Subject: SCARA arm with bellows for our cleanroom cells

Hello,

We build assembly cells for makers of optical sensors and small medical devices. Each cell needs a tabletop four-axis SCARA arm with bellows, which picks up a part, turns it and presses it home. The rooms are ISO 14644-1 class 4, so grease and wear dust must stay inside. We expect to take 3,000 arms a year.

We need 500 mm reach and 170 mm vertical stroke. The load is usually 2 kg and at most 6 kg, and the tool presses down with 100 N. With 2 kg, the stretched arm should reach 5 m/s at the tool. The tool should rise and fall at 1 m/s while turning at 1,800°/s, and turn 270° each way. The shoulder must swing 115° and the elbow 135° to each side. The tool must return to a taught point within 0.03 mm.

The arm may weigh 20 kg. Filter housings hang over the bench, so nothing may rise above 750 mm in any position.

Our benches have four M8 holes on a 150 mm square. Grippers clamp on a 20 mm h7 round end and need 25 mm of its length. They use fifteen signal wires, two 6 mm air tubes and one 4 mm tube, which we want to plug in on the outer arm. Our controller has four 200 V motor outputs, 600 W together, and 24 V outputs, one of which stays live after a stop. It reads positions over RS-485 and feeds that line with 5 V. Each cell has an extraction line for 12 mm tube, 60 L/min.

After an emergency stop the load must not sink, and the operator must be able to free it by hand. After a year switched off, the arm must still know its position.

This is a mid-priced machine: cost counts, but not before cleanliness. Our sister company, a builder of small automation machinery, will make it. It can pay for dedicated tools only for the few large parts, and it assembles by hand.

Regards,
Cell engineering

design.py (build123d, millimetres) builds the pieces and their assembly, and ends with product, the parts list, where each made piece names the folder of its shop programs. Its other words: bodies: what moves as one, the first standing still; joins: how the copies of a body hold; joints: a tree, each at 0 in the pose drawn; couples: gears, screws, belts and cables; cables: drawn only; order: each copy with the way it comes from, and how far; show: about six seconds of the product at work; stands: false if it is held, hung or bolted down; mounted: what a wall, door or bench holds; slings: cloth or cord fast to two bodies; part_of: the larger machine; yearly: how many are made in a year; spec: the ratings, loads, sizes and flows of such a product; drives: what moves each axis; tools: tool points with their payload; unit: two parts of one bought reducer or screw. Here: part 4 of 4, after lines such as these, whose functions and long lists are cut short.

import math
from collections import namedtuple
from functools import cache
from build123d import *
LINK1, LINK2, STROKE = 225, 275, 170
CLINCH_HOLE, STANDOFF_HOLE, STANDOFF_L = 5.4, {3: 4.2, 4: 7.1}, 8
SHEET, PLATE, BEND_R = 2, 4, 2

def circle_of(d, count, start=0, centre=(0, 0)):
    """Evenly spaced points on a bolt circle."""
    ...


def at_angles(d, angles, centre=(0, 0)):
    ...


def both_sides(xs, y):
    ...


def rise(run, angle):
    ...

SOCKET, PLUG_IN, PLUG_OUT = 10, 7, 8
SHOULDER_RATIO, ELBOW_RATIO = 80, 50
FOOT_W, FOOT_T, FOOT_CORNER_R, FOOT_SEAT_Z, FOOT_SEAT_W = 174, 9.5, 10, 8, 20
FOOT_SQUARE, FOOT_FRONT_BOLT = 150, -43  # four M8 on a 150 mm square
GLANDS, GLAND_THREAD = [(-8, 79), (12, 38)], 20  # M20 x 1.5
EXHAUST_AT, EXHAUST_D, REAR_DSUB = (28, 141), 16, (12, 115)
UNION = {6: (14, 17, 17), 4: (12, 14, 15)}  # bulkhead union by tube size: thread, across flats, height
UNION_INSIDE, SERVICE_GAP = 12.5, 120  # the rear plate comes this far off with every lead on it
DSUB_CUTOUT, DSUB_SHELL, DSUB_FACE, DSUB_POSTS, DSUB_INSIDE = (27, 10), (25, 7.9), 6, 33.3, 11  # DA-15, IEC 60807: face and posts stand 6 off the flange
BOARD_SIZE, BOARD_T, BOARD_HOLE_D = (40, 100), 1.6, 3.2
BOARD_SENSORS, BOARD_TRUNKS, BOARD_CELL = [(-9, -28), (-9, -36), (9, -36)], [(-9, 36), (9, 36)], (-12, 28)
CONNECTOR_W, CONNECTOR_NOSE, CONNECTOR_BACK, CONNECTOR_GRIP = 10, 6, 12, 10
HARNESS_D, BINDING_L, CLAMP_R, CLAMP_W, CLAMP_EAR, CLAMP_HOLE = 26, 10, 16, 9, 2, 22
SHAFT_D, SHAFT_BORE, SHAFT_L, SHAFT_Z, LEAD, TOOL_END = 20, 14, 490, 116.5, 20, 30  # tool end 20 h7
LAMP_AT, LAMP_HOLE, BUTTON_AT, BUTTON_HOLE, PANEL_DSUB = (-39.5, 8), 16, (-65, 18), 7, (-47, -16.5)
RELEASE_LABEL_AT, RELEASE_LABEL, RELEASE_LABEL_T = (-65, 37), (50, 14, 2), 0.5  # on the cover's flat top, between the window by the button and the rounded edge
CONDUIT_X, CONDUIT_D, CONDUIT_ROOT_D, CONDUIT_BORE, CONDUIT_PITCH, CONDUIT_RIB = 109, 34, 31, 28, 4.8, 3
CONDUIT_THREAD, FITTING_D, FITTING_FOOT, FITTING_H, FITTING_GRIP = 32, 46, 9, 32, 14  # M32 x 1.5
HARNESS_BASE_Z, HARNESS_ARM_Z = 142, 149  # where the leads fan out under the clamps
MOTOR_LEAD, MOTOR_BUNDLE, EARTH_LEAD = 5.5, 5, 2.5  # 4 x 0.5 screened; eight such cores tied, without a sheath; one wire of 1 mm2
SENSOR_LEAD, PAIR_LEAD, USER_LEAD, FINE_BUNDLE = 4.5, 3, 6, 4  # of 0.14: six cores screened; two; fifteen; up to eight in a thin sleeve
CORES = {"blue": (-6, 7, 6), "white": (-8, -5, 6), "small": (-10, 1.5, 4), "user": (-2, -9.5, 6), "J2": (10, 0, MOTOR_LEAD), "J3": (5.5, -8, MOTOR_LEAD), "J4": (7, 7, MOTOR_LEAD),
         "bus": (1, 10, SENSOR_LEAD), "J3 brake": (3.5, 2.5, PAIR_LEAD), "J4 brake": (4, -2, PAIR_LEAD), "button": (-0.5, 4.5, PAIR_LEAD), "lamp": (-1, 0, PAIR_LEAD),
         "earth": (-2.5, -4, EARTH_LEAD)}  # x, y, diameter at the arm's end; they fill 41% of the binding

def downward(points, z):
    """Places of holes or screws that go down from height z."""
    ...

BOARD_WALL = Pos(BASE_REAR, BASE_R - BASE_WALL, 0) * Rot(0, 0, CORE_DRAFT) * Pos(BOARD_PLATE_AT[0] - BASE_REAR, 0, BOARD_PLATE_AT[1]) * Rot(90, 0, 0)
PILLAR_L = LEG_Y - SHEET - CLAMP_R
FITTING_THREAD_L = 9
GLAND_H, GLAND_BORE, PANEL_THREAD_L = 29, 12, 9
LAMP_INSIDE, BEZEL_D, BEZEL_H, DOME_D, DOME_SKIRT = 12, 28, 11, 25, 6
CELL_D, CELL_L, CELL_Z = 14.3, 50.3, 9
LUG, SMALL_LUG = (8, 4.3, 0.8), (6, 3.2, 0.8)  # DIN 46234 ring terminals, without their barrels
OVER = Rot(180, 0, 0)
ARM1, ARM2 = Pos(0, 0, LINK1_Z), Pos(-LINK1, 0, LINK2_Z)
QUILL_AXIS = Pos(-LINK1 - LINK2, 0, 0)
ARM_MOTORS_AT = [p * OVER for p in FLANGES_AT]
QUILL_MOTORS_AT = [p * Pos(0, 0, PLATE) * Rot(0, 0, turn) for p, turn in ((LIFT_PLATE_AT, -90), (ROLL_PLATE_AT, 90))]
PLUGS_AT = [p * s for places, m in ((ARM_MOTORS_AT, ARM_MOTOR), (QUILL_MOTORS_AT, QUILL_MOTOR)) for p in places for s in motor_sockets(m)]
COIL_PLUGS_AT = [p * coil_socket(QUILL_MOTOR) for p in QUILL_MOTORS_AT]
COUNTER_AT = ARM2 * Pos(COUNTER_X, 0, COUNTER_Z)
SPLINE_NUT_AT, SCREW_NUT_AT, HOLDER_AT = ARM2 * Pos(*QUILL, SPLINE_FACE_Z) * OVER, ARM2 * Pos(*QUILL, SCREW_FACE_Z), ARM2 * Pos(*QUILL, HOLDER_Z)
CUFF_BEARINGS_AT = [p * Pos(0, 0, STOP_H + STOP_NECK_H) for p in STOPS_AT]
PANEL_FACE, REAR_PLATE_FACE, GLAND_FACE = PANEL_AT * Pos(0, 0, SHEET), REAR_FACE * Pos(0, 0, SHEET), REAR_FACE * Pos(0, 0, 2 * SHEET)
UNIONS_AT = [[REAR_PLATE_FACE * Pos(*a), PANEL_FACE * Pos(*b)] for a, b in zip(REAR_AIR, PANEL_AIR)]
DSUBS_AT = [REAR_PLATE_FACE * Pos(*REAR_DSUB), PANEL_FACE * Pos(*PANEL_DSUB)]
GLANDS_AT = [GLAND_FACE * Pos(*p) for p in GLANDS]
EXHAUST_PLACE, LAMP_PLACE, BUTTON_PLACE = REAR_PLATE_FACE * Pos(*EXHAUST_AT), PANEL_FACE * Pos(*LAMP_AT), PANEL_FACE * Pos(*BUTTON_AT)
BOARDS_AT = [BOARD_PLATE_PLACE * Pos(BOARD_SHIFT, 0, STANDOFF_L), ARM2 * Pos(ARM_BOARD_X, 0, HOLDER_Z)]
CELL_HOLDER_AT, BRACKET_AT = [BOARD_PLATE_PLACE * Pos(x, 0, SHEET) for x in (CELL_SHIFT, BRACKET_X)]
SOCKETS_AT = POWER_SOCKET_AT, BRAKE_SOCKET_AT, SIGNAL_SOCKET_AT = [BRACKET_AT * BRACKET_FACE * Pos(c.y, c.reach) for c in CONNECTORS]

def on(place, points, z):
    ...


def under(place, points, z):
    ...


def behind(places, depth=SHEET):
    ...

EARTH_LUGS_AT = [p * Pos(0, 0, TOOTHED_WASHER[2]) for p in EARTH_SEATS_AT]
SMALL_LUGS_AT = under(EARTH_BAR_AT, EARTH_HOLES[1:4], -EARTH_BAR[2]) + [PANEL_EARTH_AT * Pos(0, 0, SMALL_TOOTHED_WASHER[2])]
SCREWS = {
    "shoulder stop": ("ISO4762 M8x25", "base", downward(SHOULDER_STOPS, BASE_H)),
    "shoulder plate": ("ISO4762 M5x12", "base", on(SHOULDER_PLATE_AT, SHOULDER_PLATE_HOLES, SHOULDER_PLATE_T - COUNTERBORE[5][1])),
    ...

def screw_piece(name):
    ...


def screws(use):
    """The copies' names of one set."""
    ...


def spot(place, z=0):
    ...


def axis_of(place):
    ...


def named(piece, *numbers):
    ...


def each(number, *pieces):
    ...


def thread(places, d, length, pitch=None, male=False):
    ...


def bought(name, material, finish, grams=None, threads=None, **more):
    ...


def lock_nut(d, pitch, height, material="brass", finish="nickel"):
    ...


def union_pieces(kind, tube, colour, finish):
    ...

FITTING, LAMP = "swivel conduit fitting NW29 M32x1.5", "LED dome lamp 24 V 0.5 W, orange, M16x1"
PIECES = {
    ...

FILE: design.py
    "Board standoff": {"bought": f"STANDOFF M3x{STANDOFF_L}"},
    # Cap screws are class 10.9; they and the set screws are fitted with thread locker, but the earth screws go in dry.
    # The M3x8 go in dry too, with a nylon patch; the four that bear on plastic get 0.12 N m over the patch's drag.
    **{screw_piece(name): {"bought": name, "finish": "zinc steel"} for name, _, _ in SCREWS.values()},
    "Bench bolt": bought("M8 socket cap screw into the cell's bench", "steel", "stainless steel", threads=thread([Pos()], 8, FOOT_SEAT_Z, male=True), hosted=True),
    **{f"{use} clamp": bought(f"hose clip DIN 3017 {size} x 10", "stainless steel 304", "steel") for use, size in (("Cuff", "40-45"), ("Neck", "45-50"), ("Under cover", "55-60"))},
    "Motor plug": bought("keyed motor plug, 4 ways, 250 V 8 A", "PBT-GF30", "white plastic", 3),
    "Brake coil plug": bought("keyed brake plug, 2 ways, 30 V 2 A", "PBT-GF30", "grey plastic", 2),
    "Sensor plug": bought("keyed resolver plug, 6 ways, 30 V 1 A", "PBT-GF30", "black plastic", 2),
    **{f"{use} {part}": bought(f"keyed {kind}, {ways} ways at 4.2 mm, 600 V 8 A a way", "PA6 V0", "white plastic")
       for use, ways in (("Power", 16), ("Brake", 8), ("Signal", 6)) for part, kind in (("socket", "panel socket"), ("plug", "cable plug"))},
    "Harness clamp": bought(f"rubber-lined P-clip DIN 3016 {HARNESS_D} x {CLAMP_W}", "steel", "zinc steel", 12),
    "Clamp pillar": bought(f"hexagon spacer M4 x {PILLAR_L}", "steel", "zinc steel", threads=thread([Pos(0, 0, PILLAR_L)], 4, PILLAR_L)),
    "Cable gland": bought("cable gland M20x1.5", "PA6", "black plastic", threads=thread([Pos()], GLAND_THREAD, PANEL_THREAD_L, male=True)),
    "Gland nut": lock_nut(GLAND_THREAD, 1.5, 5, "PA6", "black plastic"),
    **union_pieces("Blue", 6, "blue", "#2a35c0 plastic"), **union_pieces("White", 6, "white", "white plastic"), **union_pieces("Small", 4, "blue", "#2a35c0 plastic"),
    "Union nut": lock_nut(UNION[6][0], 1, 2.5),
    "Small union nut": lock_nut(UNION[4][0], 1, 2.5),
    "Exhaust port": bought("push-in bulkhead port for 12 mm tube", "PBT-GF30", "dark grey plastic", threads=thread([Pos()], EXHAUST_D, PANEL_THREAD_L, 1, True)),
    "Lamp": bought(LAMP, "brass", "chrome", 20, thread([Pos()], LAMP_HOLE, LAMP_INSIDE, 1, True) + thread([Pos(0, 0, BEZEL_H)], DOME_D, DOME_SKIRT, 1)),
    "Lamp dome": bought(LAMP, "PC", "#e8622a plastic", 3, thread([Pos(0, 0, BEZEL_H)], DOME_D, DOME_SKIRT, 1, True)),
    "Panel nut": lock_nut(LAMP_HOLE, 1, 3),
    "Brake release button": bought("momentary push button 24 V 1 A, M7", "PBT-GF30", "white plastic", 4, thread([Pos()], BUTTON_HOLE, LAMP_INSIDE, 0.75, True)),
    "Button nut": lock_nut(BUTTON_HOLE, 0.75, 2),
    "Release label": bought(f"self-adhesive printed label {RELEASE_LABEL[0]} x {RELEASE_LABEL[1]}, black on yellow: Support the load first", "PC", "#f2c200 plastic"),
    "User socket": bought("D-sub connector DA-15, 30 V 1 A", "steel", "zinc steel", 10, thread(downward(circle_of(DSUB_POSTS, 2), -SHEET), 3, 4)),
    "Jack post": bought("D-sub jack post M3", "brass", "nickel", threads=thread([Pos()], 3, 6, male=True)),
    "Conduit socket": bought(FITTING, "PA6", "black plastic", threads=thread([Pos()], CONDUIT_THREAD, FITTING_THREAD_L, male=True)),
    "Conduit nut": bought(FITTING, "PA6", "black plastic"),
    "Conduit lock nut": lock_nut(CONDUIT_THREAD, 1.5, 5),
    "Conduit": bought("corrugated robot conduit NW29", "TPU", "black plastic", 110),
    "Harness": bought("robot cable harness of torsion-rated cables and air tubes", "TPU", "dark grey plastic", 420),
    "Cell holder": bought("AA cell holder with lead and plug", "PP", "black plastic"),
    "Lithium cell": bought("primary cell ER14505 3.6 V 2.4 Ah", "steel", "#5a3a8c plastic", 18),
}


# ================================================================ The product: bodies and joints
def motor_case(kind, k):
    return each(k, f"{kind} motor stator", f"{kind} motor resolver", *["Quill motor brake"] * (kind == "Quill")) + named(f"{kind} motor bearing", 2 * k - 1, 2 * k)


def port_copies(k):
    """Unions and user socket: 1 on the rear plate, 2 on the top panel."""
    return (each(k, *[f"{kind} {part}" for kind in ("Blue", "White", "Small") for part in ("air union", "release sleeve")], "Small union nut", "User socket")
            + named("Union nut", k, k + 2) + named("Jack post", 2 * k - 1, 2 * k))


BODIES = {
    "base": [],
    "link 1": each(1, "Link 1", "Shoulder crossed roller ring", "Shoulder flexspline", "Shoulder upper O-ring", "Elbow circular spline", "Elbow lower O-ring", "Lug pin") + named("Stop pin", 1, 2) + named("Stop ring", 1, 2),
    "link 2": [*each(1, "Link 2 frame", "Cover gasket", "Arm cover", "Under cover", "Elbow crossed roller ring", "Elbow flexspline", "Elbow upper O-ring", "Lift motor plate",
                     "Roll motor plate", "Countershaft plate", "Countershaft housing", "Bearing spacer", "Circlip", "Lift belt", "Roll motor belt", "Spline belt", "Nut holder",
                     "Lower bellows", "Upper bellows", "Under cover clamp", "Neck clamp", "Top panel", "Lamp", "Lamp dome", "Brake release button", "Button nut", "Release label",
                     "Conduit lock nut", "Conduit", "Harness", "Clamp pillar", "Stop cap", "Small toothed washer"),
               *each(2, "Motor flange", "Oil seal", "Flange O-ring", "Sensor board", "Panel nut", "Conduit socket", "Harness clamp"), *named("Cover bush", 1, 2, 3, 4),
               *named("Cover washer", 1, 2, 3, 4), *named("Holder dowel", 1, 2), *named("Ring terminal", 2, 3), *named("Toothed washer", 2, 3), "Small ring terminal-4",
               *motor_case("Arm", 2), *motor_case("Quill", 1), *motor_case("Quill", 2), *port_copies(2), *named("Motor plug", 2, 3, 4), *named("Sensor plug", 2, 3, 4), *named("Brake coil plug", 1, 2),
               *named("Washer", *range(1, 12)), *named("Countershaft bearing outer ring", 1, 2), *named("Nut bearing", 1, 2), *named("Panel leg", 1, 2),
               *named("Clinch stud", 1, 2, 3, 4, 9), *named("Hex nut", 1, 2, 3, 4, 12), *named("Clinch nut", 5, 6, 7, 8)],
    "spline nut": each(1, "Spline nut", "Spline pulley"),
    "shaft": each(1, "Shaft", "Lower stop collar", "Upper stop collar", "Stroke buffer", "Stroke spacer", "Stroke pad") + named("Cuff bearing inner ring", 1, 2),
    "screw nut": each(1, "Ball screw nut", "Screw pulley"),
    "countershaft": [*each(1, "Countershaft", "Counter pulley", "Pulley key", "Pinion key", "E-clip"), "Small pulley-2", *named("Small pulley rim", 3, 4), *named("Countershaft bearing inner ring", 1, 2)],
    "J1 rotor": each(1, "Arm motor rotor", "Shoulder wave generator"),
    "J2 rotor": ["Arm motor rotor-2", "Elbow wave generator-1"],
    "J3 rotor": each(1, "Quill motor rotor", "Lift pulley") + named("Lift pulley rim", 1, 2),
    "J4 rotor": ["Quill motor rotor-2", "Small pulley-1"] + named("Small pulley rim", 1, 2),
    "lower cuff": each(1, "Bellows holder", "Cuff bearing outer ring", "Cuff clamp"),
    "upper cuff": each(2, "Bellows holder", "Cuff bearing outer ring", "Cuff clamp"),
    "conduit swivel": ["Conduit nut-2"],
}
for use, (_, body, _) in SCREWS.items():
    BODIES[body] += screws(use)
UP, DOWN, REARWARD, FORWARD = [0, 0, 1], [0, 0, -1], [1, 0, 0], [-1, 0, 0]


def hinge(name, parent, place, moves=None, **more):
    return {"name": name, "type": "hinge", "on": parent, "moves": moves or name, "at": spot(place), "axis": UP, **more}


# ================================================================ The product: wiring
def ahead(place, distance):
    return place * Pos(0, 0, distance)


def lead(body, d, finish, start, out, end, into, *via):
    """A cable that leaves and enters its ends straight; its corners are rounded to a little over three diameters."""
    frame = ARM2 if body == "link 2" else Location()
    points = [p.position for p in (start, ahead(start, out), *[frame * Pos(*v) for v in via], ahead(end, into), end)]
    ways = [(b - a).normalized() for a, b in zip(points, points[1:])]
    through = [(points[0], ways[0])]
    for point, before, after in zip(points[1:], ways, ways[1:]):
        radius, half = 3.2 * d, before.get_angle(after) / 2
        back = rise(radius, half)
        middle = point + (after - before).normalized() * rise(back, half / 2)
        through += [(point - before * back, before), (middle, (before + after).normalized()), (point + after * back, after)]
    through.append((points[-1], ways[-1]))
    return {"d": d, "finish": finish, "through": [[body, [round(v, 2) for v in p], [round(v, 3) for v in way]] for p, way in through]}


POWER, SIGNAL, EARTH, BLUE_TUBE, WHITE_TUBE = "#e07020 plastic", "dark grey plastic", "#7fae2a plastic", "#2a35c0 plastic", "white plastic"
IN_BASE = {core: Pos(CONDUIT_X - x, y, HARNESS_BASE_Z) * OVER for core, (x, y, _) in CORES.items()}
IN_ARM = {core: ARM2 * Pos(x, y, HARNESS_ARM_Z) * OVER for core, (x, y, _) in CORES.items()}
J1_POWER, J1_SENSOR, J2_POWER, J2_SENSOR, J3_POWER, J3_SENSOR, J4_POWER, J4_SENSOR = [ahead(p, PLUG_OUT) for p in PLUGS_AT]
BASE_PLUGS, ARM_PLUGS = [on(board, [*BOARD_SENSORS, *BOARD_TRUNKS, BOARD_CELL], BOARD_T) for board in BOARDS_AT]
POWER_GLAND, SIGNAL_GLAND = behind(GLANDS_AT, PANEL_THREAD_L - 2)
AIR_ENDS = [behind(places, UNION_INSIDE) for places in UNIONS_AT]
USER_ENDS = behind(DSUBS_AT, DSUB_INSIDE)
LAMP_END, BUTTON_END = behind([LAMP_PLACE, BUTTON_PLACE], LAMP_INSIDE)
EARTH_ENDS = [p * Pos(SMALL_LUG[0] / 2, 0, SMALL_LUG[2] / 2) * Rot(0, tilt, 0) for p, tilt in zip(SMALL_LUGS_AT, (90, 90, 90, 65))]
BASE_EARTH_END, FRAME_EARTH_END, BOND_END = [p * Rot(0, 0, turn) * Pos(0, -LUG[0] / 2, LUG[2]) * Rot(20, 0, 0) for p, turn in zip(EARTH_LUGS_AT, (0, 180, 0))]
POWER_WAYS = under(POWER_SOCKET_AT, [(0, y) for y in (-12.6, -4.2, 4.2, 12.6)], -CONNECTOR_BACK)
BRAKE_WAYS = under(BRAKE_SOCKET_AT, [(0, y) for y in (-6.3, -2.1, 2.1, 6.3)], -CONNECTOR_BACK)
SIGNAL_WAYS = behind([SIGNAL_SOCKET_AT], CONNECTOR_BACK)[0]
POWER_PLUG_END, BRAKE_PLUG_END, SIGNAL_PLUG_END = [ahead(p, CONNECTOR_NOSE + CONNECTOR_GRIP) for p in SOCKETS_AT]
POWER_PLUG_HALVES = on(POWER_PLUG_END, both_sides((0,), 8.4), 0)
*POWER_CORES, BRAKE_CORES, EARTH_CORE = on(POWER_GLAND, [(2.7, 0), (-2.7, 0), (0, 3.9), (0, -3.5)], 0)
J3_COIL, J4_COIL = [ahead(p, PLUG_OUT) for p in COIL_PLUGS_AT]
CELL_LEAD = CELL_HOLDER_AT * Pos(0, CELL_L / 2 + 1.5, CELL_Z + 3)

# Rails, all from the controller, whose two-channel stop circuit cuts the motor power and lets the brakes close:
#   200 V three-phase, one driver a motor: J1, J2 1.6 A (5 A peak), J3, J4 0.9 A (2.8 A peak); power gland, power plug, four of the socket's 16 ways a motor (U, V, W, earth), J2 to J4 by the harness
#   24 V 0.6 A brake output, behind a blocking diode and a varistor: brake socket, ways 1 and 2 to the J3 coil ("J3 brake"), 3 and 4 to the J4 coil ("J4 brake"), 0.3 A each
#   24 V 20 mA lamp output: ways 5 and 6; lit while the motors have power ("lamp")
#   24 V 0.6 A unswitched, fused at 1 A and live after a stop: way 7 to the release button and back on way 8 ("button"), which the plug bridges to 1 and 3; both brakes are open while it is held
#   5 V 0.25 A and the RS-485 position bus: signal gland, signal plug and socket, base board; by the harness ("bus") to the arm board
#   Resolvers: six wires each (excitation, sine, cosine), J1 to the base board, J2 to J4 to the arm board; the boards excite them, convert their angles and count their turns
#   3.6 V 0.2 mA cell, to the arm board by "bus": with the controller off both boards sleep, and wake to pulse the resolvers and count; 2.4 Ah last 16 months switched off
#     Each board reports a low cell, and runs for half an hour on its own capacitor while the cell is changed
#   Earth: power gland, earth bar on the rear plate, to a bare spot face in the base and, by the harness, in link 2, and on to the top panel's stud; link 1 holds no wires
#   User lines: fifteen wires of 30 V 1 A between the D-sub sockets; two 6 mm tubes and one of 4 mm, 6 bar
#   Exhaust: 60 L/min from both bellows through link 2, the conduit and the base to the port on the rear plate
# Each lead and tube to the rear plate lies in a loop that gives about 140 mm; the earth leads give 170.
CABLES = [
    lead("base", MOTOR_BUNDLE, POWER, POWER_CORES[0], 14, POWER_PLUG_HALVES[0], 16, (91, 36, 42), (133, 47, 39)),
    lead("base", MOTOR_BUNDLE, POWER, POWER_CORES[1], 11, POWER_PLUG_HALVES[1], 31, (82, -52, 54), (106, -49, 122)),
    lead("base", FINE_BUNDLE, SIGNAL, BRAKE_CORES, 12, BRAKE_PLUG_END, 23, (99, -38, 26), (129, -40, 14)),
    lead("base", FINE_BUNDLE, SIGNAL, SIGNAL_GLAND, 44, SIGNAL_PLUG_END, 37, (99, -40, -1)),
    lead("base", MOTOR_LEAD, POWER, POWER_WAYS[3], 15, J1_POWER, 43, (57, -55, 57)),
    lead("base", MOTOR_LEAD, POWER, IN_BASE["J2"], 14, POWER_WAYS[1], 14, (39, -12, 109)),
    lead("base", MOTOR_LEAD, POWER, IN_BASE["J3"], 14, POWER_WAYS[2], 9, (42, -37, 107)),
    lead("base", MOTOR_LEAD, POWER, IN_BASE["J4"], 15, POWER_WAYS[0], 25, (68, 18, 118)),
    lead("base", PAIR_LEAD, SIGNAL, IN_BASE["J3 brake"], 5, BRAKE_WAYS[0], 8, (66, 1, 87)),
    lead("base", PAIR_LEAD, SIGNAL, IN_BASE["J4 brake"], 5, BRAKE_WAYS[1], 17, (78, -11, 96)),
    lead("base", PAIR_LEAD, SIGNAL, IN_BASE["lamp"], 8, BRAKE_WAYS[2], 29, (81, -32, 102)),
    lead("base", PAIR_LEAD, SIGNAL, IN_BASE["button"], 7, BRAKE_WAYS[3], 13, (75, -39, 87)),
    lead("base", EARTH_LEAD, EARTH, EARTH_CORE, 26, EARTH_ENDS[2], 15),
    lead("base", EARTH_LEAD, EARTH, IN_BASE["earth"], 7, EARTH_ENDS[1], 4, (110, 45, 19), (114, 31, 19)),
    lead("base", EARTH_LEAD, EARTH, BASE_EARTH_END, 4, EARTH_ENDS[0], 10, (54, -34, 76), (59, -41, 91)),
    lead("base", FINE_BUNDLE, SIGNAL, SIGNAL_WAYS, 12, BASE_PLUGS[3], 15, (58, 7, 102)),
    lead("base", SENSOR_LEAD, SIGNAL, IN_BASE["bus"], 19, BASE_PLUGS[4], 20),
    lead("base", SENSOR_LEAD, SIGNAL, J1_SENSOR, 48, BASE_PLUGS[1], 31, (58, -24, 111)),
    lead("base", PAIR_LEAD, "red plastic", CELL_LEAD, 10, BASE_PLUGS[5], 20),
    lead("base", 6, BLUE_TUBE, IN_BASE["blue"], 11, AIR_ENDS[0][0], 83, (79, -5, 102)),
    lead("base", 6, WHITE_TUBE, IN_BASE["white"], 20, AIR_ENDS[1][0], 53, (62, 6, 83)),
    lead("base", 4, BLUE_TUBE, IN_BASE["small"], 58, AIR_ENDS[2][0], 7, (79, -44, 113)),
    lead("base", USER_LEAD, SIGNAL, IN_BASE["user"], 16, USER_ENDS[0], 69, (69, -35, 74)),
    lead("link 2", 6, BLUE_TUBE, IN_ARM["blue"], 21, AIR_ENDS[0][1], 13, (-52, 29, 130)),
    lead("link 2", 6, WHITE_TUBE, IN_ARM["white"], 9, AIR_ENDS[1][1], 13, (-25, -7, 122), (-56, -28, 132)),
    lead("link 2", 4, BLUE_TUBE, IN_ARM["small"], 20, AIR_ENDS[2][1], 10),
    lead("link 2", USER_LEAD, SIGNAL, IN_ARM["user"], 26, USER_ENDS[1], 6, (-35, -17, 132)),
    lead("link 2", PAIR_LEAD, SIGNAL, IN_ARM["lamp"], 6, LAMP_END, 6, (-13, 5, 133)),
    lead("link 2", PAIR_LEAD, SIGNAL, IN_ARM["button"], 11, BUTTON_END, 7, (-17, 9, 123)),
    lead("link 2", PAIR_LEAD, SIGNAL, IN_ARM["J3 brake"], 23, J3_COIL, 12, (-85, 10, 148)),
    lead("link 2", PAIR_LEAD, SIGNAL, IN_ARM["J4 brake"], 8, J4_COIL, 10, (-15, 1, 130)),
    lead("link 2", MOTOR_LEAD, POWER, IN_ARM["J2"], 9, J2_POWER, 31),
    lead("link 2", MOTOR_LEAD, POWER, IN_ARM["J3"], 14, J3_POWER, 19, (-23, -29, 124)),
    lead("link 2", MOTOR_LEAD, POWER, IN_ARM["J4"], 17, J4_POWER, 8, (-56, 26, 110)),
    lead("link 2", EARTH_LEAD, EARTH, IN_ARM["earth"], 14, FRAME_EARTH_END, 9, (-26, -13, 119)),
    lead("link 2", EARTH_LEAD, EARTH, EARTH_ENDS[3], 15, BOND_END, 9, (-22, 21, 120)),
    lead("link 2", SENSOR_LEAD, SIGNAL, IN_ARM["bus"], 11, ARM_PLUGS[4], 21, (-42, 31, 120)),
    lead("link 2", SENSOR_LEAD, SIGNAL, J2_SENSOR, 6, ARM_PLUGS[1], 26, (35, -32, 50), (-42, -46, 65)),
    lead("link 2", SENSOR_LEAD, SIGNAL, J3_SENSOR, 8, ARM_PLUGS[2], 14, (-179, -32, 87)),
    lead("link 2", SENSOR_LEAD, SIGNAL, J4_SENSOR, 13, ARM_PLUGS[0], 23, (-133, 25, 91)),
]


# ================================================================ The product: order of assembly
def put(names, way=UP, travel=60):
    return {"put": [names] if isinstance(names, str) else names, "from": way, "travel": travel}


def slid(name, run, lift):
    """It comes in to one side of its place, where the belt's loop is wide enough for the pulley's rims, and then slides home."""
    return {"put": [name], "path": [[run, 0, 0], [0, 0, lift]]}


def plug_in(*motors):
    return [put(f"{kind} plug-{k}", axis_of(PLUGS_AT[2 * k - 2 + n]), 12) for k in motors for n, kind in enumerate(("Motor", "Sensor"))]


def fasten(*uses):
    """Steps that run in sets of screws, each along its axis."""
    steps = []
    for use in uses:
        ways = [axis_of(p) for p in SCREWS[use][2]]
        steps += [put([n for n, w in zip(screws(use), ways) if w == way], way) for k, way in enumerate(ways) if way not in ways[:k]]
    return steps


def group(name, first, *steps):
    return {"group": name, "steps": [{"put": [first] if isinstance(first, str) else first}, *steps]}


def bearing(use, k):
    return each(k, f"{use} bearing inner ring", f"{use} bearing outer ring")


def gear(joint):
    return each(1, f"{joint} circular spline", f"{joint} crossed roller ring", f"{joint} flexspline")


def arm_drive(k, joint, front, back):
    return group(f"J{k} drive", f"Motor flange-{k}", put(f"Oil seal-{k}", front), put(f"Flange O-ring-{k}", front), put([*motor_case("Arm", k), f"Arm motor rotor-{k}"], back),
                 *fasten(f"J{k} motor"), put(f"{joint} wave generator-1", front), *fasten(f"J{k} hub"))


def quill_drive(k, plate, *more):
    return group(f"J{k + 2} drive", plate, put([*motor_case("Quill", k), f"Quill motor rotor-{k}"]), *fasten(f"J{k + 2} motor"), put(f"@J{k + 2} pulley", DOWN), *fasten(f"J{k + 2} hub"), *more)


def port_steps(k, out, inward):
    return [*[put(each(k, f"{kind} air union", f"{kind} release sleeve"), inward, 30) for kind in ("Blue", "White", "Small")],
            put([*named("Union nut", k, k + 2), f"Small union nut-{k}"], out, 30), put(f"User socket-{k}", inward, 30), put(named("Jack post", 2 * k - 1, 2 * k), out, 30)]


def shaft_end(k, end, clamp, out, inward):
    return [group(f"{end} holder", f"Bellows holder-{k}", put(bearing("Cuff", k), out), put(f"{end} stop collar-1", out), *fasten(f"{end.lower()} pinch")),
            group(f"{end} sleeve", f"{end} bellows-1", put(clamp, inward), put(f"Cuff clamp-{k}", out)),
            put(f"@{end} sleeve", out, 250), put(f"@{end} holder", out)]


INWARD = axis_of(BOARD_WALL)
OUTWARD, BRACKET_BACK = [-v for v in INWARD], axis_of(POWER_SOCKET_AT * OVER)
ORDER = [
    {"put": ["Base-1"]}, put("Toothed washer-1"), put("Ring terminal-1"), *fasten("base earth", "shoulder stop"), put(named("Shoulder stop ring", 1, 2)), put(named("Bench bolt", 1, 2, 3, 4)),
    arm_drive(1, "Shoulder", UP, DOWN),
    group("shoulder", gear("Shoulder"), put("Shoulder lower O-ring-1", DOWN), put("Shoulder plate-1", DOWN), *fasten("shoulder spline"), put("@J1 drive", DOWN), *fasten("J1 flange"), *plug_in(1)),
    group("link 1", "Link 1-1", put("Lug pin-1", DOWN), put(named("Stop pin", 1, 2)), put(named("Stop ring", 1, 2))),
    put("@shoulder", UP, 140), *fasten("shoulder plate"), put("Shoulder upper O-ring-1"), put("@link 1"), *fasten("shoulder ring"),
    group("frame", "Link 2 frame-1", put(named("Holder dowel", 1, 2))),
    group("elbow", gear("Elbow"), put("Elbow upper O-ring-1"), put("@frame"), *fasten("elbow ring"), put("Elbow lower O-ring-1", DOWN)),
    put("@elbow"), *fasten("elbow spline"),
    arm_drive(2, "Elbow", DOWN, UP), put("@J2 drive", UP, 110), *fasten("J2 flange"),
    put(each(1, "Spline nut", "Nut bearing"), UP, 110), *fasten("spline nut"), put("Spline pulley-1"), *fasten("spline pulley"),
    # Both endless J4 belts hang on the countershaft, the lower one first, before it goes in.
    group("pinion", "Small pulley-2", put("Small pulley rim-3", DOWN), put("Small pulley rim-4")),
    group("spindle", "Countershaft-1", put(bearing("Countershaft", 2), DOWN), put("Bearing spacer-1", DOWN), put(bearing("Countershaft", 1), DOWN), put("E-clip-1", DOWN)),
    group("countershaft", "Countershaft housing-1", put("@spindle"), put("Circlip-1"), put("Countershaft plate-1"), *fasten("housing"), put("Pulley key-1", REARWARD), put("Counter pulley-1"),
          put("Pinion key-1", REARWARD), put("@pinion"), *fasten("pinion hub"), put("Roll motor belt-1"), slid("Spline belt-1", 60, 40)),
    put("@countershaft", UP, 90), put(named("Washer", 1, 2, 3)), *fasten("countershaft plate"),
    group("J4 pulley", "Small pulley-1", put("Small pulley rim-1", DOWN), put("Small pulley rim-2")), quill_drive(2, "Roll motor plate-1"),
    slid("@J4 drive", -16, 130), put(named("Washer", 4, 5, 6, 7)), *fasten("roll plate"),
    # The lift belt goes in with its motor, and the screw nut's pulley comes down into its loop.
    group("J3 pulley", "Lift pulley-1", put("Lift pulley rim-1"), put("Lift pulley rim-2", DOWN)), quill_drive(1, "Lift motor plate-1", slid("Lift belt-1", 120, -30)),
    put("@J3 drive", UP, 130), put("Nut holder-1"),

    group("screw nut", ["Ball screw nut-1", "Nut bearing-2"], put("Screw pulley-1", DOWN), *fasten("screw pulley")), put("@screw nut"),
    # With the nose over the bench's edge, the shaft's grooved top end goes up through both nuts and pushes out their keeper tubes; it is run through its stroke before the screws are tightened.
    put("Shaft-1", DOWN, 410), *fasten("nut holder", "screw nut"), put(named("Washer", 8, 9, 10, 11)), *fasten("lift plate"), put("Stop cap-1", UP, 290),
    put("Sensor board-2"), put(named("Toothed washer", 2, 3)), put(named("Ring terminal", 2, 3)), *fasten("arm board", "frame earth"),
    group("bracket", "Connector bracket-1", put("Clinch nut-9", BRACKET_BACK), put("Signal socket-1", BRACKET_BACK)),
    group("base board", "Board plate-1", put([*named("Plate standoff", 1, 2, 3), "Clinch nut-10"], INWARD), put(named("Board standoff", 1, 2, 3, 4), OUTWARD), put(named("Clinch stud", 5, 6, 7, 8), OUTWARD),
          put("Sensor board-1", INWARD), *fasten("base board"), put("Cell holder-1", INWARD), put("@bracket", INWARD), put(named("Hex nut", 5, 6, 7, 8), INWARD), put("Lithium cell-1", INWARD)),
    # The leads of the signal socket, the cell and the J1 resolver are plugged into the board before it slides in.
    {"put": ["@base board"], "path": [[0, -3, 0], [110, 0, 0]]}, *fasten("plate ear", "board plate"), put(each(1, "Conduit socket", "Conduit nut")),
    # The cable unit is made up on the bench, with the conduit straight. It is plugged in while link 2 is open; its base end stays loose.
    group("panel", "Top panel-1", put(named("Clinch nut", 5, 6, 7, 8), DOWN), put(named("Clinch stud", 1, 2, 3, 4, 9)), *port_steps(2, UP, DOWN),
          put(each(1, "Lamp", "Lamp dome")), put("Panel nut-2", DOWN), put("Brake release button-1"), put("Button nut-1", DOWN),
          put(each(2, "Conduit socket", "Conduit nut")), put("Conduit lock nut-1", DOWN), put("Small toothed washer-1", DOWN), put("Small ring terminal-4", DOWN), put("Hex nut-12", DOWN),
          put("Conduit-1"), {"put": ["Harness-1"], "in_place": "threaded"}, put("Harness clamp-2", DOWN), put("Clamp pillar-1", [0, 1, 0]), *fasten("arm clamp"),
          put("Panel leg-2", DOWN), {"put": ["Panel leg-1"], "path": [[0, 0, -8], [0, 40, 0]]}, put(named("Hex nut", 1, 2, 3, 4), DOWN), *fasten("pillar")),
    put("@panel", UP, 130), *fasten("leg foot"), *plug_in(2, 3, 4), put(named("Brake coil plug", 1, 2), UP, 12),
    # Gasket and cover are slipped over the loose end and along the conduit.
    put("Cover gasket-1", UP, 330), put("Arm cover-1", UP, 380), put(named("Cover bush", 1, 2, 3, 4)), put(named("Cover washer", 1, 2, 3, 4)), *fasten("cover", "cover top"), put("Release label-1"),
    put("Under cover-1", DOWN, 130), *fasten("under cover"),
    # The conduit now goes into the base's fitting. The leads are drawn out at the rear, their contacts are pushed into the sockets, and these snap into the bracket.
    *[{"put": [f"{use} socket-1"], "path": [[10 * v for v in BRACKET_BACK], [0, 0, past], [70, 0, 0]]} for use, past in (("Brake", 41), ("Power", 25))],
    {"put": ["Harness clamp-1"], "path": [[0, 0, -15], [60, 0, 0]]}, *fasten("base clamp"),
    # The controller's cables come on the gland plate, and their three plugs pass through the rear plate's window.
    group("glands", "Gland plate-1", put(named("Cable gland", 1, 2), REARWARD), put(named("Gland nut", 1, 2), FORWARD)),
    group("rear plate", "Rear plate-1", put(named("Clinch nut", 1, 2, 3, 4), FORWARD), *port_steps(1, REARWARD, FORWARD), put("Exhaust port-1", REARWARD), put("Panel nut-1", FORWARD),
          put("Earth bar-1", FORWARD), *fasten("earth bar", "earth studs"), put(named("Small ring terminal", 1, 2, 3), FORWARD), put(named("Hex nut", 9, 10, 11), FORWARD),
          put("@glands", REARWARD), *fasten("gland plate")),
    # The rear plate is wired and plugged in while it stands behind the open base; the loops fold in as it closes.
    put(each(1, "Power plug", "Brake plug", "Signal plug"), axis_of(POWER_SOCKET_AT)), put("@rear plate", REARWARD, SERVICE_GAP), *fasten("rear plate"),
    put("Stroke buffer-1", DOWN, 100), put("Stroke pad-1", UP, 100), put("Stroke spacer-1", UP, 100),
    *shaft_end(1, "Lower", "Under cover clamp-1", DOWN, UP), *shaft_end(2, "Upper", "Neck clamp-1", UP, DOWN),
]


def pose(j1, j2, j3, j4, seconds):
    x, y = at_angles(2 * LINK1, [j1])[0]
    facing = round(math.degrees(math.atan2(y, CONDUIT_X + x)))
    return {"move": {"J1": j1, "J2": j2, "J3": j3, "J4": j4, "lower cuff": -j4, "upper cuff": -j4, "conduit swivel": facing - j1 - j2}, "seconds": seconds}


product = {
    "name": "Cleanroom SCARA robot, 500 mm reach",
    "yearly": 3000,
    "pieces": PIECES,
    "bodies": BODIES,
    "joins": [
        *[[f"Oil seal-{k}", f"Motor flange-{k}", "press"] for k in (1, 2)],
        *[[f"Lift pulley rim-{k}", "Lift pulley-1", "press"] for k in (1, 2)],
        *[[f"Small pulley rim-{k}", f"Small pulley-{(k + 1) // 2}", "press"] for k in (1, 2, 3, 4)],
        *[[f"Countershaft bearing inner ring-{k}", "Countershaft-1", "press"] for k in (1, 2)],
        *[[f"Cuff bearing inner ring-{k}", f"{end} stop collar-1", "glue"] for k, end in ((1, "Lower"), (2, "Upper"))],
        *[[f"Cuff bearing outer ring-{k}", f"Bellows holder-{k}", "glue"] for k in (1, 2)],
        *[[f"Shoulder stop ring-{k}", bolt, "press"] for k, bolt in enumerate(screws("shoulder stop"), 1)],
        *[join for k in (1, 2) for join in ([f"Stop pin-{k}", "Link 1-1", "glue"], [f"Stop ring-{k}", f"Stop pin-{k}", "press"])],
        *[[f"Holder dowel-{k}", "Link 2 frame-1", "press"] for k in (1, 2)],
        ["Lug pin-1", "Link 1-1", "glue"], ["Stop cap-1", "Nut bearing-2", "glue"],  # retaining compound; a blow only presses them into their seats
        ["Counter pulley-1", "Countershaft-1", "press"], ["Stroke buffer-1", "Shaft-1", "press"], ["Stroke pad-1", "Shaft-1", "press"],
        *[[f"{end} stop collar-1", "Shaft-1", "clamp"] for end in ("Lower", "Upper")],  # on degreased seats, with 4 N m on the pinch screw
        ["Circlip-1", "Countershaft housing-1", "snap"], ["Lithium cell-1", "Cell holder-1", "snap"],
        ["Release label-1", "Arm cover-1", "glue"],
        ["Cuff clamp-1", "Lower bellows-1", "clamp"], ["Under cover clamp-1", "Lower bellows-1", "clamp"],
        ["Cuff clamp-2", "Upper bellows-1", "clamp"], ["Neck clamp-1", "Upper bellows-1", "clamp"],
        ["Lower bellows-1", "Under cover-1", "press"], ["Lower bellows-1", "Bellows holder-1", "press"],  # the clamps squeeze the cuffs on
        ["Upper bellows-1", "Arm cover-1", "press"], ["Upper bellows-1", "Bellows holder-2", "press"],
        *[[f"Cuff clamp-{k}", f"Bellows holder-{k}", "clamp"] for k in (1, 2)],
        *[[f"{kind} release sleeve-{k}", f"{kind} air union-{k}", "crimp"] for kind in ("Blue", "White", "Small") for k in (1, 2)],  # captive as sold
        *[[f"Clinch nut-{k}", sheet, "press"] for k, sheet in enumerate(4 * ["Rear plate-1"] + 4 * ["Top panel-1"] + ["Connector bracket-1", "Board plate-1"], 1)],
        *[[f"Clinch stud-{k}", sheet, "press"] for k, sheet in enumerate(4 * ["Top panel-1"] + 4 * ["Board plate-1"] + ["Top panel-1"], 1)],
        *[[f"{use} standoff-{k}", "Board plate-1", "press"] for use, count in (("Plate", 3), ("Board", 4)) for k in range(1, count + 1)],
        *[[f"{plug} plug-{n}", f"{kind} motor {part}-{k}", "press"] for plug, part in (("Motor", "stator"), ("Sensor", "resolver"))
          for n, (kind, k) in enumerate((("Arm", 1), ("Arm", 2), ("Quill", 1), ("Quill", 2)), 1)],
        *[[f"Brake coil plug-{k}", f"Quill motor brake-{k}", "press"] for k in (1, 2)],
        *[join for use in ("Power", "Brake", "Signal") for join in ([f"{use} socket-1", "Connector bracket-1", "snap"], [f"{use} plug-1", f"{use} socket-1", "press"])],
        *[["Conduit-1", f"Conduit nut-{k}", "press"] for k in (1, 2)],  # the nut's claws lock in a corrugation
        *[[f"Harness clamp-{k}", "Harness-1", "clamp"] for k in (1, 2)],
    ],
    "joints": [  # where J1 and J2 fold the same way to their ends, the controller keeps link 2 off the base and the conduit
        hinge("J1", "base", ARM1, "link 1", range=[-132, 132]),
        hinge("J2", "link 1", ARM2, "link 2", range=[-150, 150]),
        hinge("J4", "link 2", SPLINE_NUT_AT, "spline nut", range=[-360, 360]),
        {"name": "J3", "type": "slide", "on": "spline nut", "moves": "shaft", "at": spot(SPLINE_NUT_AT), "axis": UP, "range": [-STROKE, 0]},
        hinge("J1 rotor", "base", ARM_MOTORS_AT[0]), hinge("J2 rotor", "link 2", ARM_MOTORS_AT[1]),
        hinge("J3 rotor", "link 2", QUILL_MOTORS_AT[0]), hinge("J4 rotor", "link 2", QUILL_MOTORS_AT[1]),
        hinge("screw nut", "link 2", SCREW_NUT_AT), hinge("countershaft", "link 2", COUNTER_AT),
        hinge("lower cuff", "shaft", CUFF_BEARINGS_AT[0]), hinge("upper cuff", "shaft", CUFF_BEARINGS_AT[1]),
        hinge("conduit swivel", "link 2", PANEL_FACE, slack=True),
    ],
    "couples": [
        {"follows": "J1 rotor", "drive": "J1", "ratio": -SHOULDER_RATIO, "between": ["Shoulder wave generator-1", "Shoulder flexspline-1"], "unit": True},
        {"follows": "J2 rotor", "drive": "J2", "ratio": -ELBOW_RATIO - 1, "between": ["Elbow wave generator-1", "Elbow flexspline-1"], "unit": True},  # the motor rides on the flexspline
        {"follows": "screw nut", "drive": "J3", "ratio": -360 / LEAD, "between": ["Ball screw nut-1", "Shaft-1"], "unit": True},  # it also turns 1:1 with J4
        {"follows": "J3 rotor", "drive": "screw nut", "between": ["Lift pulley-1", "Screw pulley-1"], "belt": "Lift belt-1"},
        {"follows": "countershaft", "drive": "J4", "between": ["Small pulley-2", "Spline pulley-1"], "belt": "Spline belt-1"},
        {"follows": "J4 rotor", "drive": "countershaft", "between": ["Small pulley-1", "Counter pulley-1"], "belt": "Roll motor belt-1"},
    ],
    "drives": [  # motor torque times ratio, less 25% in a strain wave gear and 10 to 15% in belts and screw; J2's peak is limited to its gear's
        {"joint": "J1", "by": each(1, "Arm motor stator", "Arm motor rotor"), "rated": 38, "peak": 114, "speed": 375},
        {"joint": "J2", "by": each(2, "Arm motor stator", "Arm motor rotor"), "rated": 24, "peak": 56, "speed": 588},
        {"joint": "J3", "by": each(1, "Quill motor stator", "Quill motor rotor"), "rated": 125, "peak": 375, "speed": 1100, "brake": True, "with": "J4"},
        {"joint": "J4", "by": each(2, "Quill motor stator", "Quill motor rotor"), "rated": 3.7, "peak": 11, "speed": 2000, "brake": True},
    ],
    "tools": [{"on": "Shaft-1", "at": spot(QUILL_AXIS, SHAFT_Z), "payload_kg": 6}],
    "slings": [["Lower bellows-1", "link 2", "lower cuff"], ["Upper bellows-1", "link 2", "upper cuff"], ["Conduit-1", "base", "conduit swivel"], ["Harness-1", "base", "link 2"]],
    "cables": CABLES,
    "order": ORDER,
    "show": [
        pose(50, -75, 0, 0, 1), pose(50, -75, -105, 0, 0.6), pose(50, -75, 0, 0, 0.6), pose(-10, -60, 0, 180, 1.3),
        pose(-10, -60, -105, 180, 0.6), pose(-10, -60, 0, 180, 0.6), pose(0, 0, 0, 0, 1.3),
    ],
    "stands": False,
    "mounted": ["Base-1"],
    "part_of": "cleanroom assembly cell",
    "spec": {"grams": 17000, "size": [724, None, None], "volts": 200, "watts": 600, "mates": [["Base-1", f"holes {FOOT_SQUARE}"]],
             "loads": [{"on": "Shaft-1", "newtons": 100, "way": UP, "at": spot(QUILL_AXIS, SHAFT_Z)}]},
}
